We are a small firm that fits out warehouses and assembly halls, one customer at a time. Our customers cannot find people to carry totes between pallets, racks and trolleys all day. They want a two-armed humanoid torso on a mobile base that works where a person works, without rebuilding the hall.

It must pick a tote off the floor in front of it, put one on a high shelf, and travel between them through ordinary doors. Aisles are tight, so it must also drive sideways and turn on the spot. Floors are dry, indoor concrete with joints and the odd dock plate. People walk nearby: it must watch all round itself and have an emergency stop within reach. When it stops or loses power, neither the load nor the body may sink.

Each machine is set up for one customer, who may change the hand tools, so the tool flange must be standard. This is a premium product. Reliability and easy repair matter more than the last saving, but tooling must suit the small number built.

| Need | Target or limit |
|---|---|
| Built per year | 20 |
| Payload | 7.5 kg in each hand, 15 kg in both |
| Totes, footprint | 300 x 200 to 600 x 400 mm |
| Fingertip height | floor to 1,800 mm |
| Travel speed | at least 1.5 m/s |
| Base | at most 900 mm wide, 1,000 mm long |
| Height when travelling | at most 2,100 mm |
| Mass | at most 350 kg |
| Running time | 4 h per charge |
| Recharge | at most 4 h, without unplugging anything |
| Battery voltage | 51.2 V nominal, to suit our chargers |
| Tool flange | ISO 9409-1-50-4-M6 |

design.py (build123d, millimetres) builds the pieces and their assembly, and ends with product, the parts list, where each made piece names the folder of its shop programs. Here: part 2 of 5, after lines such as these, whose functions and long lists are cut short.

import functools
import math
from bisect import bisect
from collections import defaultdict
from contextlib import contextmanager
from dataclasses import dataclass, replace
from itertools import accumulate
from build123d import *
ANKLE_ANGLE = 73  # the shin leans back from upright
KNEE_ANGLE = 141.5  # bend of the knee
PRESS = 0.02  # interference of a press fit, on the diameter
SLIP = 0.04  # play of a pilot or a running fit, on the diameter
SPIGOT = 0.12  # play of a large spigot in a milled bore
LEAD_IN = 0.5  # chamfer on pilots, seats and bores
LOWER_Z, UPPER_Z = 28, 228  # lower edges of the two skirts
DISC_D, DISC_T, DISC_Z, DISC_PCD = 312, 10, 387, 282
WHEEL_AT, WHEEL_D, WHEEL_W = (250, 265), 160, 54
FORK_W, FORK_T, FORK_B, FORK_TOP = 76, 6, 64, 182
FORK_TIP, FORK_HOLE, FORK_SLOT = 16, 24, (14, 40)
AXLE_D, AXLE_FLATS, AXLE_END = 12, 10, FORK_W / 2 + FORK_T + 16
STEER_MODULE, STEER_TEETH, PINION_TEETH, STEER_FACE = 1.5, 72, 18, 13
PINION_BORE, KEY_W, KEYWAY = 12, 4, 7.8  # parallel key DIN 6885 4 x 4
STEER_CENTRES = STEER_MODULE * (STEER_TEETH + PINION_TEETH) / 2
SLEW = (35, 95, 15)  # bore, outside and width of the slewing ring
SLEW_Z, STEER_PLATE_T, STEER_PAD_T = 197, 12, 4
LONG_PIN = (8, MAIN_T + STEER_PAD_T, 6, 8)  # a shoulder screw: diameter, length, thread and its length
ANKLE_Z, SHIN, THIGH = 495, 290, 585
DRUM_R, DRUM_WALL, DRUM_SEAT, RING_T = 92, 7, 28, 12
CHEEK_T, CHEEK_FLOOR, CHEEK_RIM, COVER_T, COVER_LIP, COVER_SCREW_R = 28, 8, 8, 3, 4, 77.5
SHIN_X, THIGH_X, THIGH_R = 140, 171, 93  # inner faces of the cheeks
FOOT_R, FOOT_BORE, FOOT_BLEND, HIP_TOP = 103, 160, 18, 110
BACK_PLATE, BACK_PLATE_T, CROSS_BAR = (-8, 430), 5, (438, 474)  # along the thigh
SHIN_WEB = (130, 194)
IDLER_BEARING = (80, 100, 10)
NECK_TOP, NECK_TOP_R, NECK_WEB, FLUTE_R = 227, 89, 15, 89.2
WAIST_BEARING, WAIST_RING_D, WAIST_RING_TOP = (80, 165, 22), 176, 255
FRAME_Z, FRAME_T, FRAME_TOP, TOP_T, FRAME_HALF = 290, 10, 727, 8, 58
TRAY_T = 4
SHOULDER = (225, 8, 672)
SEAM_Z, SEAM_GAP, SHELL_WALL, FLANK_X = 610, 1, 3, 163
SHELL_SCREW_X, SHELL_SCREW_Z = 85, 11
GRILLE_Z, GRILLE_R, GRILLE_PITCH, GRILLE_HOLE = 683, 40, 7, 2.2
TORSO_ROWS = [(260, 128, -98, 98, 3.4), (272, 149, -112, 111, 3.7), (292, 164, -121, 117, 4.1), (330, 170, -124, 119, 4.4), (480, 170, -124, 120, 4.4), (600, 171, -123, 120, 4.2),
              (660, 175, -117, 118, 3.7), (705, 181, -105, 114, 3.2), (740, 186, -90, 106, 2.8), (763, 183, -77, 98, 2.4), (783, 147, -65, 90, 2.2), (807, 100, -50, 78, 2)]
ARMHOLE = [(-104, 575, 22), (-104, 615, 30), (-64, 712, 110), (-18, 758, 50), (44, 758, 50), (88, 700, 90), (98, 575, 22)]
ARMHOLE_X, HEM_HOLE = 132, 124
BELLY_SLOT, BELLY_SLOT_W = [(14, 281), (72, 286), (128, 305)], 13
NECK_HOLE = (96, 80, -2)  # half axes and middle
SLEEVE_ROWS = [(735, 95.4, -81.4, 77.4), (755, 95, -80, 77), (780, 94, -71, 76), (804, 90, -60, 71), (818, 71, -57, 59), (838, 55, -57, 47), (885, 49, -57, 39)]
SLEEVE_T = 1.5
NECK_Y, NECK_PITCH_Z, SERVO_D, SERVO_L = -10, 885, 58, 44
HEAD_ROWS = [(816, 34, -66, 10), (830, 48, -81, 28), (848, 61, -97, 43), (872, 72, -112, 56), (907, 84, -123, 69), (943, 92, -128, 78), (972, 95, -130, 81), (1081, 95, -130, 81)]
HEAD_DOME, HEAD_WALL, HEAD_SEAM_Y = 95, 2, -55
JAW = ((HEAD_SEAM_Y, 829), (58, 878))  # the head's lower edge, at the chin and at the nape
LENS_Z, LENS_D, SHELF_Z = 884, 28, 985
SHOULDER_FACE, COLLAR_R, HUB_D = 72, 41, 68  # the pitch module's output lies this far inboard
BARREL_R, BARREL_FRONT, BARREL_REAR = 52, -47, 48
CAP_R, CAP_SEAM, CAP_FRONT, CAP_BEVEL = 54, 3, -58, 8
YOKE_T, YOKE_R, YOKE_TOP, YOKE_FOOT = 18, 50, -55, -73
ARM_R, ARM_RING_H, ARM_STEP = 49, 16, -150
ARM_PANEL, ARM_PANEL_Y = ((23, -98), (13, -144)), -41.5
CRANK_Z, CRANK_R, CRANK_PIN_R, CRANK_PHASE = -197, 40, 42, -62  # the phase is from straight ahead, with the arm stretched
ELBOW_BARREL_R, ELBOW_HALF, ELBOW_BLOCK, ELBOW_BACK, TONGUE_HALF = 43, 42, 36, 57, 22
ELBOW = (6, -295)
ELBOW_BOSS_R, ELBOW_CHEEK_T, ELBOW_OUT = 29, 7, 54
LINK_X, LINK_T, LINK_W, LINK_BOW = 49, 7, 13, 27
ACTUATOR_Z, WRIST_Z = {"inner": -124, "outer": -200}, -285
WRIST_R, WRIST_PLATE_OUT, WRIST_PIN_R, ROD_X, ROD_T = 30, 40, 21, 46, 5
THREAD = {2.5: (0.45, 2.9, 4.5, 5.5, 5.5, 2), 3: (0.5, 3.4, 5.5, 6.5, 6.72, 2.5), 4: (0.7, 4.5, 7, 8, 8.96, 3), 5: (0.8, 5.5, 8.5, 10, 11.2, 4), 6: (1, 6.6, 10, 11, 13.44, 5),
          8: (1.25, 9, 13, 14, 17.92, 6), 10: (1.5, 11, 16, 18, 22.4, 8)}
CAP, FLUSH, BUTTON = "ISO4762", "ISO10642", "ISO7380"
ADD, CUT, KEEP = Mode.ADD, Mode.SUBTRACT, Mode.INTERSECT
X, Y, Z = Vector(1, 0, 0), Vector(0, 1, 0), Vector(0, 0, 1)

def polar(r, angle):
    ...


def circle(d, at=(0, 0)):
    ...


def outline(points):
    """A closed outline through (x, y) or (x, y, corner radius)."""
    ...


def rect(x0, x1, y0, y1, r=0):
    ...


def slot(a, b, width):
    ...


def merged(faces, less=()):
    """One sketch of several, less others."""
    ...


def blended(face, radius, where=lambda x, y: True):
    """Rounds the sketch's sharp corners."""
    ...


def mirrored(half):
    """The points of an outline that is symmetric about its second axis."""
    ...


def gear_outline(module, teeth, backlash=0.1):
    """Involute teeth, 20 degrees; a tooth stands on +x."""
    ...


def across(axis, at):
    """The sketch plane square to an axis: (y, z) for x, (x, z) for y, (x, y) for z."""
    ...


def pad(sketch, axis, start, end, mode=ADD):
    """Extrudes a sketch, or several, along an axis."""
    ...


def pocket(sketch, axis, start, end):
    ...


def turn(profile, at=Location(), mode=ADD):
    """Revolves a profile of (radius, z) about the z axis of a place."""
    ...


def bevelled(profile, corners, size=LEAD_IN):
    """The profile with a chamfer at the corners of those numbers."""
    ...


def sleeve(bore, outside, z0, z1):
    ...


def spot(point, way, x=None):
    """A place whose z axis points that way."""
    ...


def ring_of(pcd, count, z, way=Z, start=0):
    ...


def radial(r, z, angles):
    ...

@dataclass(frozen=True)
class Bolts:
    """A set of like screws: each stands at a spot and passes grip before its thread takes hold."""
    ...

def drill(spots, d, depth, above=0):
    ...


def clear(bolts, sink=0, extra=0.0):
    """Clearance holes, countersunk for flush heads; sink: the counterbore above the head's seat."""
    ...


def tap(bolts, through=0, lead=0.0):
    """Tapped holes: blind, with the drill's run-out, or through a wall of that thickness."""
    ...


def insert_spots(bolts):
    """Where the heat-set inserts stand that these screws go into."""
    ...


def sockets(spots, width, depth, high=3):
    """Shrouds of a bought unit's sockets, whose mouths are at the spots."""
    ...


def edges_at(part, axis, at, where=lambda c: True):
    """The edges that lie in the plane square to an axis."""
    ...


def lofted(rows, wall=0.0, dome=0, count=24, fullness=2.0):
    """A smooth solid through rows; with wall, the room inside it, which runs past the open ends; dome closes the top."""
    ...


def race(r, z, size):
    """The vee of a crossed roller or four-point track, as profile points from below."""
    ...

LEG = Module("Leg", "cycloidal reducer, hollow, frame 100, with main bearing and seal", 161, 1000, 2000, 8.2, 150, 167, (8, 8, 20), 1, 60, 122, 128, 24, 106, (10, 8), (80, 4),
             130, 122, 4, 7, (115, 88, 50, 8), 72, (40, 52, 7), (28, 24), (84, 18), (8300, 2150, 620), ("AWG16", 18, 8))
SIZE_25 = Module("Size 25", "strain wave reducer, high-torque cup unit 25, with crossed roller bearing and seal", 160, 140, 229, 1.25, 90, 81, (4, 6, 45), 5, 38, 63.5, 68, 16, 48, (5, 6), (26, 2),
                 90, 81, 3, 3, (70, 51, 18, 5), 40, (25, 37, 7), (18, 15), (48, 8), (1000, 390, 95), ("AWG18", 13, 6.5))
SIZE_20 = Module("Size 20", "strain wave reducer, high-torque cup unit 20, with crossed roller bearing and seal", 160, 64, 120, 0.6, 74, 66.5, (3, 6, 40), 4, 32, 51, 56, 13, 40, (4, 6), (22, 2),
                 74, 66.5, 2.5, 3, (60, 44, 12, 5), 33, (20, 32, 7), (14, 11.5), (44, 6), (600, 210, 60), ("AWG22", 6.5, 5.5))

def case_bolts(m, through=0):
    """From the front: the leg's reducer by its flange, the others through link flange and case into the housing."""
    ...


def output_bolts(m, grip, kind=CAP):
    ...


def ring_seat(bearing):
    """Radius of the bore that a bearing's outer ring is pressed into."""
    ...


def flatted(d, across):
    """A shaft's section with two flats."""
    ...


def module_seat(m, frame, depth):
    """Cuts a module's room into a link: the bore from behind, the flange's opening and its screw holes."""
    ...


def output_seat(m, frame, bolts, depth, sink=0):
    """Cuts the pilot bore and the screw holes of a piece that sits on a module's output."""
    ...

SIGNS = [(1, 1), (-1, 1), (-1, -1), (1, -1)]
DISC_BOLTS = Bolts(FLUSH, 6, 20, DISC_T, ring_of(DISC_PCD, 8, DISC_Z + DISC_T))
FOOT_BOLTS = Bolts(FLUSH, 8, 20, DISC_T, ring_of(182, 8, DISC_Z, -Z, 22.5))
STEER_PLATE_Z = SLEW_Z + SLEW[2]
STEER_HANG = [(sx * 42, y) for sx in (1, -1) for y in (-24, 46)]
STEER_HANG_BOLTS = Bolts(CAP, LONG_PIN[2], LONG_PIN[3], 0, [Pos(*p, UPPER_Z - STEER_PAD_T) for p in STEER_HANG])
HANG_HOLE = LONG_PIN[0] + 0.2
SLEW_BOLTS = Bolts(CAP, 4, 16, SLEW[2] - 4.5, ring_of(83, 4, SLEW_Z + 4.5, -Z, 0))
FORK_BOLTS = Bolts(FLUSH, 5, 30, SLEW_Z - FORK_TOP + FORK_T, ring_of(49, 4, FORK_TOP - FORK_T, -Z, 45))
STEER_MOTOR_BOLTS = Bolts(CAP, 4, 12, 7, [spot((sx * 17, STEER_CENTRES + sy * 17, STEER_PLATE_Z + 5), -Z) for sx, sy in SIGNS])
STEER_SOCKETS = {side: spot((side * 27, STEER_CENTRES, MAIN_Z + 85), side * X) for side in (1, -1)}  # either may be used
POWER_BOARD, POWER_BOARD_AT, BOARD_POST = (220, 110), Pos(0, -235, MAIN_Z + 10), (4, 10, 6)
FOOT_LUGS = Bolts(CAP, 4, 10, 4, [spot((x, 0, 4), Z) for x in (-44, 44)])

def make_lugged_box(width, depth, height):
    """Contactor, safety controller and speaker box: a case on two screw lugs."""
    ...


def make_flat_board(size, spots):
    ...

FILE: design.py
def make_turntable_disc():
    with BuildPart() as disc:
        turn([(FOOT_BORE / 2, DISC_Z), (DISC_D / 2, DISC_Z), (DISC_D / 2, DISC_Z + DISC_T, 4), (FOOT_BORE / 2, DISC_Z + DISC_T)])
        clear(DISC_BOLTS)
        clear(FOOT_BOLTS)
    return disc.part


# ---------------------------------------------------------------- steered wheel
def steer_plate_outline():
    return outline([(-52, -34, 10), (-22, -52, 10), (22, -52, 10), (52, -34, 10), (52, 60, 10), (28, 97, 10), (-28, 97, 10), (-52, 60, 10)])


def make_steering_plate():
    top = STEER_PLATE_Z + STEER_PLATE_T
    with BuildPart() as plate:
        pad(merged([steer_plate_outline()], [circle(30), circle(30, (0, STEER_CENTRES))]), "z", STEER_PLATE_Z, top)
        pocket(circle(64), "z", STEER_PLATE_Z, STEER_PLATE_Z + 1)  # clears the inner ring
        tap(SLEW_BOLTS, through=STEER_PLATE_T)
        tap(STEER_HANG_BOLTS, through=STEER_PLATE_T)
        clear(STEER_MOTOR_BOLTS, sink=5)
    return plate.part


def make_steering_pad():
    with BuildPart() as pad_:
        pad(merged([steer_plate_outline()], [rect(-27, 27, STEER_CENTRES - 27, 120, 8), circle(30), *(circle(HANG_HOLE, p) for p in STEER_HANG)]), "z", UPPER_Z - STEER_PAD_T, UPPER_Z)
    return pad_.part


def make_slewing_inner():
    with BuildPart() as ring:
        turn([(SLEW[0] / 2, SLEW_Z), (31, SLEW_Z), *race(31, SLEW_Z + SLEW[2] / 2, 3), (31, STEER_PLATE_Z), (SLEW[0] / 2, STEER_PLATE_Z)])
        tap(FORK_BOLTS)
    return ring.part


def make_slewing_outer():
    with BuildPart() as ring:
        turn([(SLEW[1] / 2, STEER_PLATE_Z), (31.1, STEER_PLATE_Z), *race(31.1, SLEW_Z + SLEW[2] / 2, 3)[::-1], (31.1, SLEW_Z), (SLEW[1] / 2, SLEW_Z)])
        clear(SLEW_BOLTS, sink=5)
    return ring.part


def make_steering_gear():
    with BuildPart() as gear:
        pad(gear_outline(STEER_MODULE, STEER_TEETH), "z", FORK_TOP, FORK_TOP + STEER_FACE)
        pad(circle(61), "z", FORK_TOP, SLEW_Z)
        pocket(circle(SLEW[0]), "z", FORK_TOP, SLEW_Z)
        drill(FORK_BOLTS.spots, 5.5, FORK_BOLTS.grip)
    return gear.part


def make_steering_pinion():
    with BuildPart() as pinion:
        pad(merged([gear_outline(STEER_MODULE, PINION_TEETH)], [circle(PINION_BORE), rect(0, KEYWAY, -KEY_W / 2, KEY_W / 2)]), "z", FORK_TOP + 0.5, FORK_TOP + STEER_FACE + 0.5)
    return pinion.part


def make_steering_motor():
    z = STEER_PLATE_Z + STEER_PLATE_T
    with BuildPart() as motor:
        pad(rect(-24, 24, STEER_CENTRES - 24, STEER_CENTRES + 24, 6), "z", z, z + 122)
        pad(circle(30 - SLIP, (0, STEER_CENTRES)), "z", z - 3, z)
        pocket(circle(PINION_BORE + 0.1, (0, STEER_CENTRES)), "z", z - 3, z + 20)
        tap(STEER_MOTOR_BOLTS)
        sockets(STEER_SOCKETS.values(), 7.4, 7.4)
    return motor.part


def make_steering_shaft():
    """The gear motor's shaft, with the key that it comes with."""
    with BuildPart() as shaft:
        pad(circle(PINION_BORE - SLIP), "z", FORK_TOP + 0.5, STEER_PLATE_Z + STEER_PLATE_T + 19.5)
        pad(rect(0, KEYWAY - 0.3, (SLIP - KEY_W) / 2, (KEY_W - SLIP) / 2), "z", FORK_TOP + 1.5, FORK_TOP + STEER_FACE)
    return shaft.part


def make_fork_crown():
    x, z = FORK_W / 2 + FORK_T, FORK_TOP - FORK_T
    with BuildPart() as crown:
        pad(merged([rect(-x, x, -FORK_B / 2, FORK_B / 2)], [circle(FORK_HOLE), rect(0, x + 1, -FORK_SLOT[0] / 2, FORK_SLOT[0] / 2)]), "z", z, FORK_TOP)  # with the way for the wheel's cable
        clear(FORK_BOLTS)
    return crown.part


def make_fork_leg():
    half, axle, top = FORK_B / 2, WHEEL_D / 2, FORK_TOP - FORK_T
    blade = outline(mirrored([(half, top), (half, axle + 40, 30), (18, axle - FORK_TIP, 5)]))
    drop_out = merged([Pos(0, axle) * Rot(0, 0, 90) * flatted(AXLE_D + 0.2, AXLE_FLATS + 0.2), rect(-AXLE_FLATS / 2 - 0.1, AXLE_FLATS / 2 + 0.1, axle - 30, axle)])
    with BuildPart() as leg:
        pad(merged([blade], [drop_out, slot((0, FORK_TOP - FORK_SLOT[1] + FORK_SLOT[0] / 2), (0, FORK_TOP), FORK_SLOT[0])]), "x", FORK_W / 2, FORK_W / 2 + FORK_T)
    return leg.part


def make_wheel_axle():
    """The hub drive's fixed part: axle, motor, brake and driver. Its axis is z."""
    with BuildPart() as axle:
        turn(mirrored_z([(0, AXLE_END), (AXLE_D / 2, AXLE_END), (AXLE_D / 2, FORK_W / 2), (13, FORK_W / 2), (13, 20), (52, 20)]))
        for s in (1, -1):
            pocket([rect(t * AXLE_FLATS / 2, t * AXLE_D, -AXLE_D, AXLE_D) for t in (1, -1)], "z", s * FORK_W / 2, s * AXLE_END)  # flats, which take the motor's torque
    return axle.part


def mirrored_z(half):
    return [*half, *((p[0], -p[1], *p[2:]) for p in reversed(half))]


def make_wheel_hub():
    with BuildPart() as hub:
        turn(mirrored_z([(52.5, 20.5), (13.05, 20.5), (13.05, 30), (30, 30), (58, WHEEL_W / 2), (66, WHEEL_W / 2)]))
    return hub.part


def make_tyre():
    with BuildPart() as tyre:
        turn(mirrored_z([(66, WHEEL_W / 2), (WHEEL_D / 2, WHEEL_W / 2, 6)]))
    return tyre.part


# ================================================================ leg; a link's frame has z along the link and y toward its back
FOOT_FRAME = Pos(0, 0, ANKLE_Z)
SHIN_FRAME = FOOT_FRAME * Rot(-ANKLE_ANGLE, 0, 0)
THIGH_FRAME = SHIN_FRAME * Pos(0, 0, SHIN) * Rot(KNEE_ANGLE, 0, 0)
HIP_FRAME = Pos((THIGH_FRAME * Pos(0, 0, THIGH)).position)
FLANGE_BACK = LEG.proud + RING_T  # from a cheek's inner face to the drum
NECK_BOLTS = Bolts(CAP, 6, 20, 8, ring_of(190, 8, HIP_TOP + 8))
WAIST = spot((0, 0, NECK_TOP - 0.5), -Z)
WAIST_OUTER_BOLTS = Bolts(FLUSH, 5, 35, WAIST_RING_TOP - NECK_TOP, ring_of(148, 8, WAIST_RING_TOP, Z, 22.5))
WAIST_INNER_BOLTS = Bolts(CAP, 5, 60, FRAME_Z + FRAME_T - NECK_TOP - WAIST_BEARING[2], ring_of(97, 8, FRAME_Z + FRAME_T, Z, 22.5))
IDLER_BOLTS = Bolts(FLUSH, 6, 12, 5, ring_of(LEG.out_pcd, 4, -CHEEK_FLOOR - 5, -Z, 45))
SHIN_COVER_SPOTS = [(0, -COVER_SCREW_R), (0, 165), *((s * COVER_SCREW_R, z) for s in (1, -1) for z in (0, 105))]
THIGH_COVER_SPOTS = [(0, -COVER_SCREW_R), (0, THIGH + COVER_SCREW_R), *((s * COVER_SCREW_R, THIGH * k / 4) for s in (1, -1) for k in range(5))]
BACK_PLATE_BOLTS = Bolts(FLUSH, 5, 12, BACK_PLATE_T, [spot((s * (THIGH_X + 12), THIGH_R + BACK_PLATE_T, THIGH * k / 4), Y) for s in (1, -1) for k in (0.02, 1, 2, 2.85)])


def end_frame(side, x, z=0):
    """A drum's end: z points into the drum."""
    return spot((side * x, 0, z), -side * X, Y)


def flange_bolts(side, through=0):
    """Into a drum's end. The idler flange, on the right, carries no torque and takes every second one."""
    bolts = case_bolts(LEG, through)
    return bolts if side > 0 else replace(bolts, spots=bolts.spots[::2])


def cover_bolts(spots, x, side):
    return Bolts(FLUSH, 4, 10, COVER_T, [spot((side * (x + CHEEK_T), *p), side * X) for p in spots])


def web_bolts(x, y, span, side):
    return Bolts(CAP, 6, 20, CHEEK_FLOOR, [spot((side * (x + CHEEK_FLOOR), y, z), side * X) for z in (span[0] + 9, span[1] - 9)])


SHIN_WEB_Y, CROSS_BAR_Y = 72, -74
shin_web_bolts = lambda side: web_bolts(SHIN_X, SHIN_WEB_Y, (SHIN_WEB[0], SHIN_WEB[1] - 14), side)
cross_bar_bolts = lambda side: web_bolts(THIGH_X, CROSS_BAR_Y, (CROSS_BAR[0] + 14, CROSS_BAR[1] + 14), side)


def drum_body(half, top, stock=0):
    """A barrel along x from which a round foot flows up to z = top; stock is what a casting has on its machined faces."""
    with BuildPart() as body:
        add(Solid.make_cylinder(DRUM_R, 2 * (half + stock), Plane(origin=(-half - stock, 0, 0), z_dir=X, x_dir=-Z)))
        side = Edge.make_three_point_arc((FOOT_R - 1.5, 0, top + 30), (FOOT_R, 0, top), (DRUM_R - 14, 0, -12))
        rest = Wire.make_polygon([(DRUM_R - 14, 0, -12), (0, 0, -12), (0, 0, top + 30), (FOOT_R - 1.5, 0, top + 30)], close=False)
        add(Solid.revolve(Face(Wire([side, *rest.edges()])), 360, Axis.Z))
        fillet([e for e in body.edges() if e.geom_type not in (GeomType.LINE, GeomType.CIRCLE)], FOOT_BLEND)
        pocket(circle(400), "z", top + stock, top + 40)
    return body.part


def drum_room(half, top, stock=0, prints=0):
    """The hollow of a drum; with stock and prints, its sand core."""
    seat, room, inner = LEG.case_d / 2 - stock, DRUM_R - DRUM_WALL, half - DRUM_SEAT
    with BuildPart() as core:
        turn(mirrored_z([(0, half + prints), (seat, half + prints), (seat, inner + 1.2 * stock), (room, inner - 12)]), spot((0, 0, 0), X, -Z))
        turn(sleeve(0, FOOT_BORE, 0, top + prints))
    return core.part


def make_drum(x, top, bolts):
    half = x - FLANGE_BACK
    with BuildPart() as drum:
        add(drum_body(half, top))
        add(drum_room(half, top), mode=CUT)
        for side in (1, -1):
            turn([(0, FLANGE_BACK), (LEG.case_d / 2 + 1, FLANGE_BACK), (LEG.case_d / 2 - 1, FLANGE_BACK + 2), (0, FLANGE_BACK + 2)], end_frame(side, x), CUT)
            tap(flange_bolts(side).placed(end_frame(side, x)))
        tap(bolts)
    return drum.part


ANKLE_DRUM_AT = FOOT_FRAME * Rot(180, 0, 0)
ANKLE_DRUM = (SHIN_X, ANKLE_Z - DISC_Z - DISC_T)
HIP_DRUM = (THIGH_X, HIP_TOP)


def make_ankle_drum():
    return make_drum(*ANKLE_DRUM, FOOT_BOLTS.seen_from(ANKLE_DRUM_AT))


def make_hip_drum():
    return make_drum(*HIP_DRUM, NECK_BOLTS)


KNEE_SEAT = THIGH_X - FLANGE_BACK - SHIN_X  # what is left of the shin's cheeks under the knee's flanges
KNEE_DRUM_AT = spot((0, 0, 0), X, Y)
KNEE_HOLLOW = (DRUM_R - 5, DRUM_SEAT + 12)  # the radius to which the bore opens out, and how far in


def make_knee_drum():
    seat, (room, land) = LEG.case_d / 2 + 0.5, KNEE_HOLLOW
    with BuildPart() as drum:
        turn(mirrored_z([(DRUM_R, SHIN_X), (seat + 1, SHIN_X), (seat, SHIN_X - 1), (seat, SHIN_X - land), (room, SHIN_X - land)]))
        for side in (1, -1):
            tap(flange_bolts(side, KNEE_SEAT).placed(KNEE_DRUM_AT.inverse() * end_frame(side, THIGH_X)))
    return drum.part


def make_idler_flange():
    seat, pilot = ring_seat(IDLER_BEARING), (LEG.case_d - SPIGOT) / 2
    with BuildPart() as flange:
        turn(bevelled([(seat, LEG.proud), (DRUM_R, LEG.proud), (DRUM_R, FLANGE_BACK), (pilot, FLANGE_BACK), (pilot, FLANGE_BACK + 2.5), (seat - 2.5, FLANGE_BACK + 2.5), (seat - 2.5, 2 + IDLER_BEARING[2]), (seat, 2 + IDLER_BEARING[2])], (0, 1, 4)))
        clear(flange_bolts(-1), sink=9)
    return flange.part


def make_idler_hub():
    journal, top = (IDLER_BEARING[0] + PRESS) / 2, -CHEEK_FLOOR - 5
    with BuildPart() as hub:
        turn(bevelled([(33, top, 5), (62, top), (62, -CHEEK_FLOOR), (journal, -CHEEK_FLOOR), (journal, 3 + IDLER_BEARING[2]), (33, 3 + IDLER_BEARING[2], 2)], (1, 4)))
        clear(IDLER_BOLTS)
    return hub.part


def shin_cover_outline():
    """Ends short of the thigh's cheek, which turns over the knee."""
    return blended(merged([slot((0, 0), (0, SHIN), 2 * (DRUM_R - COVER_LIP))], [circle(2 * THIGH_R + 5, (0, SHIN))]), 2)


def cheek_pocket(face, spots):
    return blended(merged([face], [circle(17, p) for p in spots]), 6.5)


def axis_holes(side, frame):
    """The left cheek sits on a reducer's output, the right one on an idler hub."""
    if side > 0:
        output_seat(LEG, frame, output_bolts(LEG, CHEEK_FLOOR), CHEEK_FLOOR)
    else:
        turn(sleeve(0, IDLER_BEARING[0] + PRESS + SLIP, -CHEEK_FLOOR, 0), frame, CUT)
        tap(IDLER_BOLTS.placed(frame), through=CHEEK_FLOOR)


def make_shin_cheek(side):
    at = lambda depth: side * (SHIN_X + depth)
    room = merged([slot((0, 0), (0, SHIN), 2 * (DRUM_R - CHEEK_RIM))], [circle(2 * (THIGH_R + 9), (0, SHIN))])
    with BuildPart() as cheek:
        pad(slot((0, 0), (0, SHIN), 2 * DRUM_R), "x", at(0), at(CHEEK_T))
        pocket(circle(2 * THIGH_R + 4, (0, SHIN)), "x", at(KNEE_SEAT), at(CHEEK_T))
        pocket(slot((0, 0), (0, SHIN - 1), 2 * (DRUM_R - COVER_LIP + 0.2)), "x", at(CHEEK_T - COVER_T), at(CHEEK_T))
        pocket(cheek_pocket(room, SHIN_COVER_SPOTS), "x", at(CHEEK_FLOOR), at(CHEEK_T))
        pocket(circle(LEG.case_d, (0, SHIN)), "x", at(0), at(CHEEK_T))
        if side < 0:
            pocket(cheek_pocket(merged([rect(-18, 18, 160, SHIN - 50), rect(-42, 42, 135, 192)]), [(0, 165)]), "x", at(2.5), at(CHEEK_T))  # the cables' way under the idler flange
        axis_holes(side, end_frame(side, SHIN_X))
        drill(flange_bolts(side, KNEE_SEAT).placed(end_frame(side, THIGH_X, SHIN)).spots, 9, 4 + KNEE_SEAT)
        tap(cover_bolts(SHIN_COVER_SPOTS, SHIN_X, side))
        clear(shin_web_bolts(side))
    return cheek.part


def make_thigh_cheek(side):
    at = lambda depth: side * (THIGH_X + depth)
    with BuildPart() as cheek:
        pad(slot((0, 0), (0, THIGH), 2 * THIGH_R), "x", at(0), at(CHEEK_T))
        chamfer(edges_at(cheek, "x", at(CHEEK_T)), 1)
        pocket(slot((0, 0), (0, THIGH), 2 * (THIGH_R - COVER_LIP + 0.2)), "x", at(CHEEK_T - COVER_T), at(CHEEK_T))
        pocket(cheek_pocket(slot((0, 0), (0, THIGH), 2 * (THIGH_R - CHEEK_RIM - 1)), THIGH_COVER_SPOTS), "x", at(CHEEK_FLOOR), at(CHEEK_T))
        pocket(rect(-58, 58, 85, THIGH - 85, 20), "x", at(4), at(CHEEK_T))
        for z in (0, THIGH):
            axis_holes(side, end_frame(side, THIGH_X, z))
        tap(cover_bolts(THIGH_COVER_SPOTS, THIGH_X, side))
        tap(BACK_PLATE_BOLTS, through=10)
        clear(cross_bar_bolts(side))
    return cheek.part


def make_cover(sketch, spots):
    with BuildPart() as cover:
        pad(sketch, "z", -COVER_T, 0)
        clear(Bolts(FLUSH, 4, 10, COVER_T, [Pos(*p, 0) for p in spots]))
    return cover.part


def make_shin_cover():
    return make_cover(shin_cover_outline(), SHIN_COVER_SPOTS)


def make_thigh_cover():
    return make_cover(slot((0, 0), (0, THIGH), 2 * (THIGH_R - COVER_LIP)), THIGH_COVER_SPOTS)


def make_back_plate():
    with BuildPart() as plate:
        pad(rect(-THIGH_X - CHEEK_T + 6, THIGH_X + CHEEK_T - 6, *BACK_PLATE, 3), "y", THIGH_R, THIGH_R + BACK_PLATE_T)
        clear(BACK_PLATE_BOLTS)
    return plate.part


def make_shin_web():
    with BuildPart() as web:
        pad(rect(-SHIN_X, SHIN_X, *SHIN_WEB), "y", SHIN_WEB_Y - 8, SHIN_WEB_Y + 17)
        pocket(rect(24 - SHIN_X, SHIN_X - 24, SHIN_WEB[0] + 5, SHIN_WEB[1] - 5, 10), "y", SHIN_WEB_Y - 8, SHIN_WEB_Y + 12)
        for side in (1, -1):
            tap(shin_web_bolts(side))
    return web.part


def make_cross_bar():
    with BuildPart() as bar:
        pad(rect(-THIGH_X, THIGH_X, CROSS_BAR[0], CROSS_BAR[1] + 14), "y", -THIGH_R, CROSS_BAR_Y + 7)
        pocket(rect(24 - THIGH_X, THIGH_X - 24, CROSS_BAR[0] + 5, CROSS_BAR[1] + 9, 10), "y", 5 - THIGH_R, CROSS_BAR_Y + 7)
        for side in (1, -1):
            tap(cross_bar_bolts(side))
    return bar.part


# ---------------------------------------------------------------- waist
def make_hip_neck():
    bore, web = FOOT_BORE / 2, NECK_TOP - NECK_WEB
    with BuildPart() as neck:
        turn([(bore, HIP_TOP), (FOOT_R, HIP_TOP), (FOOT_R, HIP_TOP + 55, 180), (NECK_TOP_R, NECK_TOP), (57, NECK_TOP), (57, NECK_TOP - 1), (0, NECK_TOP - 1), (0, web), (bore, web)])
        module_seat(SIZE_25, WAIST, NECK_WEB)
        flute = Solid.extrude(across("x", FLUTE_R) * rect(-7.5, 7.5, HIP_TOP + NECK_BOLTS.grip, NECK_TOP + 5, 2.2), 20 * X)  # flat-bottomed
        add([Rot(0, 0, 45 * k) * flute for k in range(8)], mode=CUT)
        clear(NECK_BOLTS)
        tap(WAIST_OUTER_BOLTS)
    return neck.part


def make_waist_inner():
    bore, _, width = WAIST_BEARING
    with BuildPart() as ring:
        turn([(bore / 2, NECK_TOP), (56, NECK_TOP), *race(56, NECK_TOP + width / 2, 6), (56, NECK_TOP + width), (bore / 2, NECK_TOP + width)])
        tap(WAIST_INNER_BOLTS)
    return ring.part


def make_waist_outer():
    _, outside, width = WAIST_BEARING
    with BuildPart() as ring:
        turn([(outside / 2, NECK_TOP + width), (56.1, NECK_TOP + width), *race(56.1, NECK_TOP + width / 2, 6)[::-1], (56.1, NECK_TOP), (outside / 2, NECK_TOP)])
        drill(WAIST_OUTER_BOLTS.spots, 5.5, WAIST_OUTER_BOLTS.grip)
    return ring.part

def make_waist_ring():
    bore, lip = WAIST_BEARING[1] / 2 + 0.05, NECK_TOP + WAIST_BEARING[2]
    with BuildPart() as ring:
        turn(bevelled([(bore, NECK_TOP + 1), (WAIST_RING_D / 2, NECK_TOP + 1), (WAIST_RING_D / 2, WAIST_RING_TOP), (60, WAIST_RING_TOP), (60, lip), (bore, lip)], (0, 1, 2)))
        clear(WAIST_OUTER_BOLTS)
    return ring.part


def make_waist_hub():
    z0, pilot, lip = WAIST.position.Z, (WAIST_BEARING[0] - SLIP) / 2, NECK_TOP + WAIST_BEARING[2]
    with BuildPart() as hub:
        turn(bevelled([(0, z0), (pilot, z0), (pilot, lip), (55, lip), (55, FRAME_Z), (33, FRAME_Z), (33, z0 + 8), (0, z0 + 8)], (1, 4, 5)))
        output_seat(SIZE_25, WAIST, output_bolts(SIZE_25, 8), 8)
        clear(WAIST_INNER_BOLTS)
    return hub.part


# ================================================================ torso, in the hip's frame
SIDE_OUT = SHOULDER[0] - SHOULDER_FACE - 0.5  # outer face of a side plate
FRAME_Y = (SHOULDER[1] - FRAME_HALF, SHOULDER[1] + FRAME_HALF)
SIDE_FRAMES = [Pos(0, SHOULDER[1], 0) * Rot(0, 0, a) for a in (0, 180)]
SIDE_MIDDLE = SIDE_OUT - FRAME_T / 2
side_bolts = lambda z, way, grip, length: Bolts(CAP, 5, length, grip, [spot((SIDE_MIDDLE, y, z), way) for y in (-46, 0, 46)])
SIDE_LOW_BOLTS, SIDE_TOP_BOLTS = side_bolts(FRAME_Z, -Z, FRAME_T, 20), replace(side_bolts(FRAME_TOP + TOP_T, Z, TOP_T, 20), kind=FLUSH, spots=side_bolts(FRAME_TOP + TOP_T, Z, TOP_T, 20).spots[::2])
TRAY_Z, CHEST_Z = (385, 705), (560, 705)
edge_bolts = lambda side, heights: Bolts(CAP, 4, 12, TRAY_T, [spot((s * SIDE_MIDDLE, SHOULDER[1] + side * (FRAME_HALF + TRAY_T), z), side * Y) for s in (1, -1) for z in heights])
EDGE_Z = (400, 575, 690)
TRAY_BOLTS, CHEST_BOLTS = edge_bolts(1, EDGE_Z), edge_bolts(-1, EDGE_Z[1:])
SHELL_SEAT = {-1: -116, 1: 112}  # where the seam screws bear, in front and behind
SHELL_POST = {-1: (4, 55, 6), 1: (4, 35, 6)}
seam_bolts = lambda side, up: Bolts(CAP, 4, 12, 7, [spot((s * SHELL_SCREW_X, SHELL_SEAT[side], SEAM_Z + up * SHELL_SCREW_Z), side * Y) for s in (1, -1)])
yoke_bolts = lambda side: Bolts(CAP, 4, 45, 39, [spot((s * 112, SHOULDER[1] + side * 20, FRAME_TOP + TOP_T + 39), Z) for s in (1, -1)])
hem_bolts = lambda side: Bolts(CAP, 4, 20, 12, [spot((s * 112, SHOULDER[1] + side * 34, FRAME_Z - 12), -Z) for s in (1, -1)])
HUB_BOARD, HUB_BOARD_HOLES = (150, 70), [(sx * 69, sy * 29) for sx, sy in SIGNS]
HUB_SOCKETS = {"J1": (-20, -22), "J2": (48, 20), "J3": (-48, 20), "J4": (-16, 22), "J5": (20, -22), "J6": (16, 22)}
HUB_BOARD_AT = spot((0, FRAME_Y[1] - BOARD_POST[1], 565), -Y)
COMPUTER, COMPUTER_AT = (190, 110, 58), spot((0, FRAME_Y[1], 455), -Y)
COMPUTER_SOCKETS = [spot((x, COMPUTER[1] / 2 + 3, 24), Y) for x in (70, -60, -82)]
COMPUTER_BOLTS = Bolts(CAP, 4, 10, TRAY_T, [spot((sx * 80, sy * 42, -TRAY_T), -Z) for sx, sy in SIGNS])
FAN, FAN_AT = (60, 25), spot((0, FRAME_Y[1] + TRAY_T, 660), Y)
FAN_BOLTS = Bolts(CAP, 4, 30, FAN[1], [spot((sx * 25, sy * 25, FAN[1]), Z) for sx, sy in SIGNS[::2]])
SPEAKER_AT = spot((0, FRAME_Y[0] - TRAY_T, GRILLE_Z - 15), -Y)
NECK_YAW = spot((0, NECK_Y, FRAME_TOP + TOP_T + SERVO_L), -Z)
NECK_PITCH = spot((-SERVO_L / 2, NECK_Y, NECK_PITCH_Z), X, Y)
servo_bolts = lambda grip: Bolts(CAP, 3, grip + 6, grip, ring_of(48, 4, SERVO_L + grip, Z, 45))
horn_bolts = lambda grip: Bolts(FLUSH, 3, grip + 6, grip, ring_of(32, 4, -grip, -Z, 45))
SERVO_SOCKET = spot((0, -SERVO_D / 2 - 2, 24), -Y)
BRACKET_T, CARRIER_WEB = 6, 10
# three wide cameras look through the visor, and one through a hole at the back
CAMERA_SPOTS = [spot((x, y, SHELF_Z + 21), (*polar(1, a), 0)) for x, y, a in ((0, -102, -90), (58, -72, -40), (-58, -72, -140), (0, 62, 90))]
HEAD_BOLTS = Bolts(BUTTON, 3, 8, HEAD_WALL + 0.2, [spot((s * 18, 79.6, SHELF_Z), (s * 0.15, 1, 0)) for s in (1, -1)])
CHIN_CAMERA = spot((0, -96, LENS_Z + 4), (0, -1, -0.3))
DEPTH_SPOTS = [spot((0, -100, z), -Y) for z in (SHELF_Z - 22, LENS_Z + 40)]
CAMERA_SOCKETS = [Pos(x, y, 20) for x, y in ((-10, -18), (10, -18), (0, -10), (-14, -4), (-14, 6), (14, -4), (0, 16), (14, 8))]
CAMERA_BOLTS = Bolts(CAP, 3, 8, 4, [spot((s * 8, 0, -26), -Z) for s in (1, -1)])
DEPTH_BOLTS = Bolts(CAP, 3, 12, 6, [spot((s * 14, 0, -30), -Z) for s in (1, -1)])
CAMERA_HUB_BOLTS = Bolts(CAP, 3, 25, 18, [Pos(sx * 20, sy * 24, 18) for sx, sy in SIGNS[::2]])
HEAD_HUB_AT = Pos(0, -24, SHELF_Z + 4)


def make_frame_base():
    with BuildPart() as plate:
        pad(merged([rect(-SIDE_OUT, SIDE_OUT, *FRAME_Y, 4), circle(124)], [circle(50)]), "z", FRAME_Z, FRAME_Z + FRAME_T)
        clear(WAIST_INNER_BOLTS)
        for f, side in zip(SIDE_FRAMES, (1, -1)):
            clear(SIDE_LOW_BOLTS.placed(f))
            tap(hem_bolts(side), through=FRAME_T)
    return plate.part


SHOULDER_SEAT = spot((SIDE_OUT + 0.5, 0, SHOULDER[2]), -X, Y)


def make_frame_side():
    with BuildPart() as plate:
        pad(merged([rect(-FRAME_HALF, FRAME_HALF, FRAME_Z + FRAME_T, FRAME_TOP)], [rect(-34, 34, z, z + 128, 16) for z in (328, 476)]), "x", SIDE_OUT - FRAME_T, SIDE_OUT)
        module_seat(SIZE_25, SHOULDER_SEAT, FRAME_T + 1)
        tap(SIDE_LOW_BOLTS)
        tap(SIDE_TOP_BOLTS)
        for side in (1, -1):
            tap(edge_bolts(side, EDGE_Z).seen_from(SIDE_FRAMES[0]))
    return plate.part


def make_frame_top():
    with BuildPart() as plate:
        pad(merged([rect(-SIDE_OUT, SIDE_OUT, *FRAME_Y, 4), rect(-66, 66, -80, 0, 38)], [circle(24, (0, NECK_Y)), circle(20, (0, 44))]), "z", FRAME_TOP, FRAME_TOP + TOP_T)
        clear(servo_bolts(TOP_T).placed(NECK_YAW))
        for f, side in zip(SIDE_FRAMES, (1, -1)):
            clear(SIDE_TOP_BOLTS.placed(f))
            tap(yoke_bolts(side), through=TOP_T)
    return plate.part


def shell_post_spots(side):
    return [spot((s * SHELL_SCREW_X, SHOULDER[1] + side * (FRAME_HALF + TRAY_T), SEAM_Z + up * SHELL_SCREW_Z), side * Y) for s in (1, -1) for up in (1, -1)]


def make_torso_tray():
    with BuildPart() as tray:
        pad(merged([rect(-SIDE_OUT, SIDE_OUT, *TRAY_Z, 5)], [circle(FAN[0] - 3, (0, FAN_AT.position.Z)), rect(-60, 60, 425, 485, 10)]), "y", FRAME_Y[1], FRAME_Y[1] + TRAY_T)
        clear(TRAY_BOLTS)
        clear(COMPUTER_BOLTS.placed(COMPUTER_AT))
        tap(FAN_BOLTS.placed(FAN_AT), through=TRAY_T)
        drill([*shell_post_spots(1), *(HUB_BOARD_AT * Pos(*p, -BOARD_POST[1]) for p in HUB_BOARD_HOLES)], 4, TRAY_T)
    return tray.part


def make_chest_plate():
    with BuildPart() as plate:
        pad(merged([rect(-SIDE_OUT, SIDE_OUT, *CHEST_Z, 5)], [rect(-60, 60, 575, 622, 10)]), "y", FRAME_Y[0] - TRAY_T, FRAME_Y[0])
        clear(CHEST_BOLTS)
        tap(FOOT_LUGS.placed(SPEAKER_AT), through=TRAY_T)
        drill(shell_post_spots(-1), 4, TRAY_T)
    return plate.part


def make_hub_board():
    return make_flat_board(HUB_BOARD, HUB_BOARD_HOLES)


def make_computer():
    w, h, t = COMPUTER
    with BuildPart() as computer:
        pad(rect(-w / 2, w / 2, -h / 2, h / 2, 6), "z", 0, t)
        pocket([rect(x - 3, x + 3, -h, h) for x in range(-80, 81, 10)], "z", t - 20, t)  # cooling fins
        tap(COMPUTER_BOLTS)
        sockets(COMPUTER_SOCKETS[:1], 19.4, 7.4)
        sockets(COMPUTER_SOCKETS[1:], 6.6, 4.6)
    return computer.part


def make_fan():
    side, thick = FAN
    with BuildPart() as fan:
        pad(merged([rect(-side / 2, side / 2, -side / 2, side / 2, 4)], [circle(side - 3)]), "z", 0, thick)
        pad([circle(26)], "z", 0, thick - 2)
        pad([slot(polar(12, a), polar(28, a + 12), 2.5) for a in range(45, 405, 90)], "z", 0, 3)
        clear(FAN_BOLTS)
    return fan.part


def make_speaker():
    with BuildPart() as speaker:
        add(make_lugged_box(70, 70, 42))
        turn([(0, 42), (31, 42), (28, 40), (10, 33), (0, 36)], mode=CUT)
    return speaker.part


# ---------------------------------------------------------------- shells
@functools.cache
def torso_body(wall=0):
    with BuildPart() as body:
        add(lofted(TORSO_ROWS, wall, count=30))
        pocket([rect(s * (FLANK_X - wall), s * 200, 250, ARMHOLE[0][1] + 20) for s in (1, -1)], "y", -150, 150)  # flat flanks, where the arms pass
        if wall:
            pocket(rect(-200, 200, -150, 150), "z", 0, TORSO_ROWS[0][0] + wall)
    return body.part


@functools.cache
def torso_skin():
    with BuildPart() as skin:
        add(torso_body())
        add(torso_body(SHELL_WALL), mode=CUT)
        pocket(circle(HEM_HOLE), "z", 0, FRAME_Z)
        for side in (1, -1):
            pocket(outline(ARMHOLE), "x", side * ARMHOLE_X, side * 200)
        with BuildSketch(Plane.XY.offset(SLEEVE_ROWS[0][0] - 10)):
            with Locations((0, NECK_HOLE[2])):
                Ellipse(*NECK_HOLE[:2])
        extrude(amount=100, mode=CUT)
    return skin.part


def plug_outline(side, grow):
    return slot((side * 122, SHOULDER[1]), (side * 148, SHOULDER[1]), 24 + grow)


def shell(side, up, screws):
    """One quarter of the skin, in front or behind and above or below the seam, with a boss for each screw."""
    split, seam = SHOULDER[1] + side * 0.2, SEAM_Z + up * SEAM_GAP / 2
    with BuildPart() as quarter:
        add(torso_skin())
        pad(rect(-200, 200, split, side * 200), "z", seam, SEAM_Z + up * 400, KEEP)
        for bolts in screws:
            with BuildPart(mode=Mode.PRIVATE) as bosses:
                for s in bolts.spots:
                    turn(sleeve(0, 13, -bolts.grip, 40), s)
                add(torso_body(SHELL_WALL / 2), mode=KEEP)
            add(bosses.part)
            clear(bolts, sink=45)
        if up > 0:
            pocket([plug_outline(s, 0.2) for s in (1, -1)], "z", FRAME_TOP + 20, 820)
    return quarter.part


def make_chest_shell():
    reach = range(-8, 9)
    grid = [(GRILLE_PITCH * (i + j / 2), GRILLE_PITCH * j * math.sqrt(3) / 2) for i in reach for j in reach]
    with BuildPart() as chest:
        add(shell(-1, 1, [seam_bolts(-1, 1), yoke_bolts(-1)]))
        drill([spot((x, -90, GRILLE_Z + z), Y) for x, z in grid if math.hypot(x, z) < GRILLE_R], GRILLE_HOLE, 40)
    return chest.part


def make_belly_shell():
    with BuildPart() as belly:
        add(shell(-1, -1, [seam_bolts(-1, -1), hem_bolts(-1)]))
        for s in (1, -1):
            with BuildSketch(across("y", -60)):
                SlotArc(Edge.make_three_point_arc(*((s * x, z) for x, z in BELLY_SLOT)), BELLY_SLOT_W)
            extrude(amount=80, mode=CUT)
    return belly.part


def make_upper_back_shell():
    with BuildPart() as back:
        add(shell(1, 1, [seam_bolts(1, 1), yoke_bolts(1)]))
        pocket([slot((-32, z), (32, z), 5) for z in range(636, 690, 10)], "y", 95, 130)  # the fan's outlet
    return back.part


def make_lower_back_shell():
    return shell(1, -1, [seam_bolts(1, -1), hem_bolts(1)])


def make_shoulder_plug(side):
    """The oval inset on a shoulder, bonded into the upper back shell."""
    with BuildPart() as plug:
        add(torso_skin())
        pad(plug_outline(side, 0), "z", FRAME_TOP + 20, 820, KEEP)
    return plug.part


# ---------------------------------------------------------------- neck and head
def make_neck_sleeve():
    with BuildPart() as cloth:
        add(lofted(SLEEVE_ROWS, count=16))
        add(lofted(SLEEVE_ROWS, SLEEVE_T, count=16), mode=CUT)
    return cloth.part


def make_servo_case():
    with BuildPart() as case:
        turn([(21.1, 1), (SERVO_D / 2, 1), (SERVO_D / 2, SERVO_L), (8, SERVO_L), (8, 10.1), (21.1, 10.1)])
        tap(servo_bolts(0))
        sockets([SERVO_SOCKET], 6.6, 4.6, 2)
    return case.part


def make_servo_output():
    with BuildPart() as output:
        turn(sleeve(16, 42, 0, 10))
        tap(horn_bolts(0))
    return output.part


def make_neck_bracket():
    z, x = NECK_YAW.position.Z, SERVO_L / 2
    post = outline([(NECK_Y - 22, z), (NECK_Y + 22, z), (NECK_Y + 22, NECK_PITCH_Z), (NECK_Y - 8, NECK_PITCH_Z), (NECK_Y - 8, z + BRACKET_T, 8.5), (NECK_Y - 22, z + BRACKET_T)])
    with BuildPart() as bracket:
        pad(rect(-18, x + BRACKET_T, NECK_Y - 22, NECK_Y + 22), "z", z, z + BRACKET_T)
        pad(blended(merged([post, circle(SERVO_D, (NECK_Y, NECK_PITCH_Z))]), 8.5, lambda y, h: h > z + 20), "x", x, x + BRACKET_T)
        pocket(circle(18, (0, NECK_Y)), "z", z, z + BRACKET_T)
        pocket(circle(18, (NECK_Y, NECK_PITCH_Z)), "x", x, x + BRACKET_T)
        clear(horn_bolts(BRACKET_T).placed(NECK_YAW))
        clear(servo_bolts(BRACKET_T).placed(NECK_PITCH))
    return bracket.part


@functools.cache
def head_body(wall=0):
    return lofted(HEAD_ROWS, wall, HEAD_DOME, 28, 2.15)


def head_shell(side):
    (y0, z0), (y1, z1) = JAW
    seam, far = y0 + side * 0.15, z0 + max(0, (z1 - z0) * (side * 150 - y0) / (y1 - y0))
    with BuildPart() as half:
        add(head_body())
        add(head_body(HEAD_WALL), mode=CUT)
        pad(outline([(seam, z0), (seam, 1100), (side * 150, 1100), (side * 150, far)]), "x", -110, 110, KEEP)
    return half.part


def make_visor():
    with BuildPart() as visor:
        add(head_shell(-1))
        pocket(circle(LENS_D, (0, LENS_Z)), "y", -140, -80)
    return visor.part


def make_rear_head_shell():
    with BuildPart() as rear:
        add(head_shell(1))
        drill([CAMERA_SPOTS[-1] * Pos(0, 0, 30)], 23, 30)
        clear(HEAD_BOLTS, sink=1, extra=1)
    return rear.part


def make_camera_carrier():
    x, pivot = -SERVO_L / 2, (NECK_Y, NECK_PITCH_Z)
    with BuildPart() as carrier:
        pad(rect(-86, 86, -140, 100), "z", SHELF_Z - 4, SHELF_Z + 4)
        add(head_body(HEAD_WALL + 0.1), mode=KEEP)  # the visor is bonded to this rim, and the rear shell screwed to it
        pocket([rect(s * 38, s * 66, y, y + 32, 8) for s in (1, -1) for y in (-36, 10)], "z", SHELF_Z - 4, SHELF_Z + 4)
        pad(merged([circle(46, pivot), outline([(NECK_Y - 22, NECK_PITCH_Z + 5), (NECK_Y + 22, NECK_PITCH_Z + 5), (NECK_Y + 34, SHELF_Z), (NECK_Y - 62, SHELF_Z)])], [circle(18, pivot)]), "x", x - CARRIER_WEB, x)
        for frame in CAMERA_SPOTS:
            add(frame * Solid.make_box(28, 38, 4, Plane((-14, -19, -26))))
        add(CHIN_CAMERA * Solid.make_box(28, 28, 4, Plane((-14, -13, -26))))
        pad(rect(-28, 28, LENS_Z + 23.5, SHELF_Z), "y", -76, -70)  # carries the depth sensors and the chin camera
        clear(horn_bolts(CARRIER_WEB).placed(NECK_PITCH))
        for frame in (*CAMERA_SPOTS, CHIN_CAMERA):
            clear(CAMERA_BOLTS.placed(frame))
        for frame in DEPTH_SPOTS:
            clear(DEPTH_BOLTS.placed(frame))
        drill(insert_spots(CAMERA_HUB_BOLTS.placed(HEAD_HUB_AT)), CAMERA_HUB_BOLTS.size + 1, 8)
        drill(insert_spots(HEAD_BOLTS), HEAD_BOLTS.size + 1, 8, above=1)
    return carrier.part


def make_camera():
    """A colour camera that looks along +z; its front face is z = 0."""
    with BuildPart() as camera:
        pad(rect(-12.5, 12.5, -12.5, 12.5, 3), "z", -22, 0)
        turn([(0, 0), (8, 0), (8, 8), (10.5, 9), (10.5, 13), (7, 13), (0, 15)])
        tap(CAMERA_BOLTS)
    return camera.part


def make_depth_sensor():
    with BuildPart() as sensor:
        pad(rect(-32, 32, -12, 12, 11), "z", -24, 0)
        pocket([circle(9, (x, 0)) for x in (-20, 0, 20)], "z", -1, 0)
        tap(DEPTH_BOLTS)
    return sensor.part


def make_camera_hub():
    with BuildPart() as hub:
        pad(rect(-24, 24, -28, 28, 3), "z", 0, 18)
        clear(CAMERA_HUB_BOLTS)
        sockets(CAMERA_SOCKETS, 6.6, 4.6, 2)
    return hub.part


# ================================================================ arm; both arms take the same pieces
# ---------------------------------------------------------------- shoulder, from its centre, with the torso toward -x
PITCH_SEAT = spot((-SHOULDER_FACE, 0, 0), -X, Y)
ROLL_SEAT = spot((0, BARREL_REAR, 0), -Y, X)
TWIST_SEAT = spot((0, 0, YOKE_FOOT), -Z, X)
ELBOW_SEAT = spot((ELBOW_HALF + 0.5, 0, CRANK_Z), -X, -Z)
HUB_T = {SIZE_25: 16, SIZE_20: 14}
COLLAR_BOLTS = Bolts(FLUSH, 4, 14, COLLAR_R - HUB_D / 2 - 0.4, radial(COLLAR_R - 0.4, -8, range(30, 360, 60)))
YOKE_BOLTS = Bolts(FLUSH, 5, 20, 10.5, radial(HUB_D / 2 + 10.5, -8, range(-30, 211, 60)))
CAP_BOLTS = Bolts(FLUSH, 3, 8, CAP_R - BARREL_R - 0.1, [spot((polar(CAP_R - 0.1, a)[0], -38, polar(CAP_R - 0.1, a)[1]), (polar(1, a)[0], 0, polar(1, a)[1])) for a in (-50, 50)])
RING_BOLTS = Bolts(FLUSH, 4, 25, ARM_RING_H, ring_of(86, 6, YOKE_FOOT - 0.5, Z))
YOKE_REAR, YOKE_COVER_T = BARREL_REAR + YOKE_T, 2
YOKE_COVER_BOLTS = Bolts(FLUSH, 3, 6, YOKE_COVER_T, [spot((x, YOKE_REAR, z), Y) for x, z in (polar(27, 210), polar(27, 330))])
ARM_TOP = YOKE_FOOT - 0.5 - ARM_RING_H
CHEEK_SPOTS = [(50.5, -160), (50.5, -178), (50.5, -196), (50.5, -214), (43, -229), (31, -239)]
cheek_bolts = lambda side: Bolts(FLUSH, 4, 16, ELBOW_CHEEK_T, [spot((side * (ELBOW_BLOCK + ELBOW_CHEEK_T), *p), side * X) for p in CHEEK_SPOTS])
ELBOW_BEARING, CRANK_WEB, CRANK_T, SHAFT_FLATS = SIZE_20.bearing, 6, 11.5, 10
LINK_PIN, ROD_PIN = (8, LINK_T + 1, 6, CRANK_WEB), (6, ROD_T + 1, 4, 5)  # shoulder screws: diameter, length, thread and its length
LUG_SINK = LONG_PIN[1] - LINK_PIN[1]  # how far a long pin's shoulder stands in the roll housing's lug
LUG = (-polar(CRANK_PIN_R, CRANK_PHASE)[0], polar(CRANK_PIN_R, CRANK_PHASE)[1])  # the link's pin on the roll housing, as (y, z)
TRUNNION_BOLTS = Bolts(FLUSH, 5, 12, 3.5, [spot((s * (ELBOW_OUT + 3.5), 0, 0), s * X) for s in (1, -1)])


def make_arm_hub(m, bolts):
    """Sits on a module's output and takes the next link's socket and radial screws."""
    t, r = HUB_T[m], (HUB_D - SPIGOT) / 2
    with BuildPart() as hub:
        turn(bevelled([(0, 0), (r, 0), (r, -t), (0, -t)], (1, 2)))
        output_seat(m, Location(), output_bolts(m, t - 5), t, sink=5)
        tap(bolts, lead=1)
        if m is SIZE_20:
            pocket(rect(-5, 5, -HUB_D, 0), "z", -t, -3)  # way for the cables
    return hub.part


def make_shoulder_hub():
    return make_arm_hub(SIZE_25, COLLAR_BOLTS)


def make_upper_arm_hub():
    return make_arm_hub(SIZE_20, YOKE_BOLTS)


def make_shoulder_housing():
    floor = SHOULDER_FACE - HUB_T[SIZE_25]
    with BuildPart() as housing:
        add(Solid.make_cylinder(BARREL_R, BARREL_REAR - 0.5 - BARREL_FRONT, Plane(origin=(0, BARREL_FRONT, 0), z_dir=Y, x_dir=X)))
        pad(circle(2 * COLLAR_R), "x", 0.5 - SHOULDER_FACE, 0)
        fillet([e for e in housing.edges() if e.geom_type not in (GeomType.LINE, GeomType.CIRCLE)], 4.5)
        module_seat(SIZE_25, ROLL_SEAT, BARREL_REAR - BARREL_FRONT)
        turn(bevelled([(0, 0), (HUB_D / 2 + 2, 0), (HUB_D / 2 + 2, -0.5), (HUB_D / 2 + LEAD_IN, -0.5), (HUB_D / 2, -1), (HUB_D / 2, floor - SHOULDER_FACE), (0, floor - SHOULDER_FACE)], ()), PITCH_SEAT, CUT)
        pocket(slot((0, 0), (-20, 0), 18), "x", -floor, -40)  # the cables' way forward to the cap
        pocket(slot((-40, 0), (-45.4, 0), 10.5), "y", BARREL_FRONT, -20)
        clear(COLLAR_BOLTS.placed(PITCH_SEAT), sink=1, extra=1)
        tap(CAP_BOLTS, through=8)
    return housing.part


def make_shoulder_cap():
    wall, bevel = CAP_R - BARREL_R - 0.1, CAP_FRONT + CAP_BEVEL
    with BuildPart() as cap:
        turn([(0, CAP_FRONT), (CAP_R - CAP_BEVEL, CAP_FRONT, 3), (CAP_R, bevel, 3), (CAP_R, CAP_SEAM), (CAP_R - wall, CAP_SEAM), (CAP_R - wall, bevel + 0.8), (CAP_R - CAP_BEVEL - 0.8, CAP_FRONT + wall), (0, CAP_FRONT + wall)], spot((0, 0, 0), Y, X))
        pocket(slot((0, 0), (30, 0), 2 * COLLAR_R + 10), "x", -60, 0)
        clear(CAP_BOLTS, sink=1, extra=1)
    return cap.part


def yoke_cover_outline(grow):
    return blended(merged([circle(66 + grow), slot((0, 0), (0, -58), 24 + grow)]), 5)


def make_shoulder_yoke():
    r, inner = YOKE_R, BARREL_REAR
    with BuildPart() as yoke:
        pad(outline([(-r, YOKE_TOP), (-r, YOKE_FOOT), (YOKE_REAR - 12, YOKE_FOOT), (YOKE_REAR, YOKE_FOOT + 12), (YOKE_REAR, r, 4), (inner, r), (inner, YOKE_TOP)]), "x", -r, r)
        pad(merged([circle(2 * r), rect(-r, r, YOKE_FOOT, 0)]), "y", -r, YOKE_REAR, KEEP)
        pad(merged([circle(2 * r), rect(-r, r, 0, YOKE_REAR)]), "z", YOKE_FOOT, r, KEEP)
        output_seat(SIZE_25, ROLL_SEAT, output_bolts(SIZE_25, 9), YOKE_T, sink=YOKE_T)
        turn([(0, 0), (HUB_D / 2 + LEAD_IN, 0), (HUB_D / 2, -LEAD_IN), (HUB_D / 2, -HUB_T[SIZE_20]), (0, -HUB_T[SIZE_20])], TWIST_SEAT, CUT)
        clear(YOKE_BOLTS.placed(TWIST_SEAT), extra=1)
        drill(YOKE_BOLTS.placed(TWIST_SEAT).spots, THREAD[YOKE_BOLTS.size][4], 0, above=20)
        pocket(yoke_cover_outline(0.2), "y", YOKE_REAR - YOKE_COVER_T, YOKE_REAR)  # cover and cable way
        pocket(slot((0, 0), (0, -60), 12), "y", YOKE_REAR - 13, YOKE_REAR)
        pocket(circle(11, (0, YOKE_FOOT + 8.5)), "y", 25, YOKE_REAR)
        tap(YOKE_COVER_BOLTS)
    return yoke.part


def make_yoke_cover():
    with BuildPart() as cover:
        pad(yoke_cover_outline(0), "y", YOKE_REAR - YOKE_COVER_T, YOKE_REAR)
        clear(YOKE_COVER_BOLTS)
    return cover.part


# ---------------------------------------------------------------- upper arm and elbow
def make_upper_arm_ring():
    with BuildPart() as ring:
        turn(bevelled(sleeve(0, 2 * ARM_R, ARM_TOP, ARM_TOP + ARM_RING_H), (1, 2)))
        module_seat(SIZE_20, TWIST_SEAT, ARM_RING_H + 1)
        clear(RING_BOLTS)
    return ring.part


def arm_panel_outline(grow):
    (x0, z0), (x1, z1) = ARM_PANEL
    return outline(mirrored([(x0 + grow, z0 + grow, 5), (x1 + grow, z1 - grow, 5)]))


def make_arm_panel():
    with BuildPart() as panel:
        turn(sleeve(0, 2 * ARM_R, ARM_STEP, ARM_TOP))
        pad(arm_panel_outline(0), "y", -ARM_R - 1, ARM_PANEL_Y, KEEP)
    return panel.part


def make_upper_arm_housing():
    r, bore, low = ELBOW_BARREL_R, SIZE_20.case_d + 0.1, CRANK_Z - 49
    barrel, block = circle(2 * r, (0, CRANK_Z)), outline([(0, low), (46, low, 6), (ELBOW_BACK, CRANK_Z - 28, 12), (ELBOW_BACK, ARM_STEP), (0, ARM_STEP)])
    with BuildPart() as housing:
        turn(bevelled(sleeve(0, 2 * ARM_R, ARM_STEP, ARM_TOP), (2,)))
        for neck, half in ((rect(-25, 25, CRANK_Z, ARM_STEP), ELBOW_HALF), (rect(-38, 0, CRANK_Z + 15, ARM_STEP), 31)):
            pad(blended(merged([barrel, neck]), 3.2, lambda y, z: CRANK_Z < z < ARM_STEP - 5 and abs(y) > 5), "x", -half, half)
        for front, half in (([circle(2 * r + 4, (0, CRANK_Z)), rect(-r - 2, 0, CRANK_Z, ARM_STEP)], TONGUE_HALF), ([barrel], ELBOW_BLOCK)):
            pad(blended(merged([*front, block]), 3.2, lambda y, z: abs(y) < 1 and low + 1 < z < CRANK_Z), "x", -half, half)
        pocket(circle(bore), "z", ARM_STEP - 8.5, ARM_TOP)
        module_seat(SIZE_20, ELBOW_SEAT, 2 * ELBOW_HALF + 1)
        pocket(slot((0, CRANK_Z), (0, ARM_STEP - 11), 18), "x", -ELBOW_HALF, -24)  # the cables' ways in and out
        pocket(slot((0, CRANK_Z), (0, low - 5), 16), "x", -ELBOW_HALF, -31)
        pocket(arm_panel_outline(0.15), "y", -ARM_R - 1, ARM_PANEL_Y)
        tap(RING_BOLTS)
        for side in (1, -1):
            tap(cheek_bolts(side))
    return housing.part


def make_elbow_cheek(side):
    (y, z), inner = ELBOW, ELBOW_BLOCK
    blade = outline([(43, ARM_STEP - 2), (ELBOW_BACK, ARM_STEP - 2), (ELBOW_BACK, CRANK_Z - 28, 12), (y + ELBOW_BOSS_R - 2, z - 6), (y, z), (y - 8, z + 22), (14, CRANK_Z - 47, 8), (14, CRANK_Z), (43, CRANK_Z)])
    with BuildPart() as cheek:
        pad(blended(merged([blade, circle(2 * ELBOW_BOSS_R, ELBOW)], [circle(2 * ELBOW_BARREL_R + 1, (0, CRANK_Z))]), 5, lambda u, v: v < z + 32), "x", side * inner, side * (inner + ELBOW_CHEEK_T))
        frame = spot((side * ELBOW_OUT, y, z), side * X)
        pad(circle(2 * ELBOW_BOSS_R - 1, ELBOW), "x", side * (inner + ELBOW_CHEEK_T), side * ELBOW_OUT)
        chamfer(edges_at(cheek, "x", side * ELBOW_OUT), 2.5)
        seat, width = ring_seat(ELBOW_BEARING), ELBOW_BEARING[2]
        turn([(0, 0), (seat + LEAD_IN, 0), (seat, -LEAD_IN), (seat, -width), (seat - 1.5, -width), (seat - 1.5, -20), (0, -20)], frame, CUT)
        clear(cheek_bolts(side))
    return cheek.part


def shaft_end(grow):
    return blended(merged([circle(SIZE_20.tube[0] - 1 + grow)], [rect(-9, 9, s * (SHAFT_FLATS + grow) / 2, s * 9) for s in (1, -1)]), 1.6)


def make_elbow_shaft():
    """Passes through the elbow module in place of its cable tube, and turns the second crank."""
    length, end = 2 * ELBOW_HALF + 1, CRANK_T - 2.5
    with BuildPart() as shaft:
        turn(sleeve(0, SIZE_20.tube[0], -SIZE_20.pilot[1], length + SIZE_20.pilot[1]))
        pad(shaft_end(0), "z", -end, length + end)
        tap(crank_end_bolts())
    return shaft.part


def crank_end_bolts():
    return Bolts(FLUSH, 5, 12, 3.7, [spot((0, 0, -CRANK_T - 1.2), -Z), spot((0, 0, 2 * ELBOW_HALF + 2.2 + CRANK_T), Z)])


def make_elbow_crank():
    """A dished disc on a module's output face, with its pin toward +x."""
    with BuildPart() as crank:
        pad(blended(merged([circle(2 * CRANK_R), circle(15, (CRANK_PIN_R, 0))]), 8), "z", -CRANK_WEB, 0)
        pad(merged([circle(2 * CRANK_R)], [circle(2 * CRANK_R - 8), outline([(0, 0), polar(90, -62), (90, 0), polar(90, 62)])]), "z", -CRANK_T, -CRANK_WEB)
        pad(circle(24), "z", 2.3 - CRANK_T, 0)
        output_seat(SIZE_20, Location(), output_bolts(SIZE_20, CRANK_WEB, FLUSH), SIZE_20.pilot[1] + 0.2)
        pocket(shaft_end(SLIP), "z", -CRANK_T, 0)
        drill([Pos(CRANK_PIN_R, 0, 0)], LINK_PIN[2], CRANK_WEB)
    return crank.part


def make_end_washer():
    with BuildPart() as washer:
        turn(bevelled([(2.75, 0), (11.5, 0), (11.5, 3.5), (5.6, 3.5), (2.75, 0.65)], (2,), 1))
    return washer.part


def bowed_link(length, bow, width, eye, hole, thickness, reach):
    """From an eye at the origin to one at +y, bowed toward -x."""
    w, path = width / 2, [(0, 0), (-bow, reach), (-bow, length - reach), (0, length)]
    slant = math.atan2(reach, bow)
    n, mitre, bend = (w * math.sin(slant), w * math.cos(slant)), w * math.tan((math.pi / 2 - slant) / 2), reach
    low = [(-n[0], -n[1]), (-bow - w, reach - mitre, bend + w)], [(-bow + w, reach + mitre, bend - w), n]
    high = [[(p[0], length - p[1], *p[2:]) for p in reversed(edge)] for edge in low]
    with BuildPart() as link:
        pad(blended(merged([outline([*low[0], *high[0], *high[1], *low[1]]), circle(eye, path[0]), circle(eye, path[-1])]), 4.2), "z", 0, thickness)
        drill([Pos(*p, thickness) for p in (path[0], path[-1])], hole, thickness)
    return link.part


LINK_L = math.hypot(ELBOW[0], ELBOW[1] - CRANK_Z)


def make_elbow_link():
    return bowed_link(LINK_L, LINK_BOW, LINK_W - 2, LINK_W + 3, LINK_PIN[0] + 2, LINK_T, 17)


def make_wrist_rod(which):
    """Its reamed eyes run greased on the hardened pins."""
    return bowed_link(ACTUATOR_Z[which] - WRIST_Z, 7, 8, 13, ROD_PIN[0] + 0.02, ROD_T, 14)
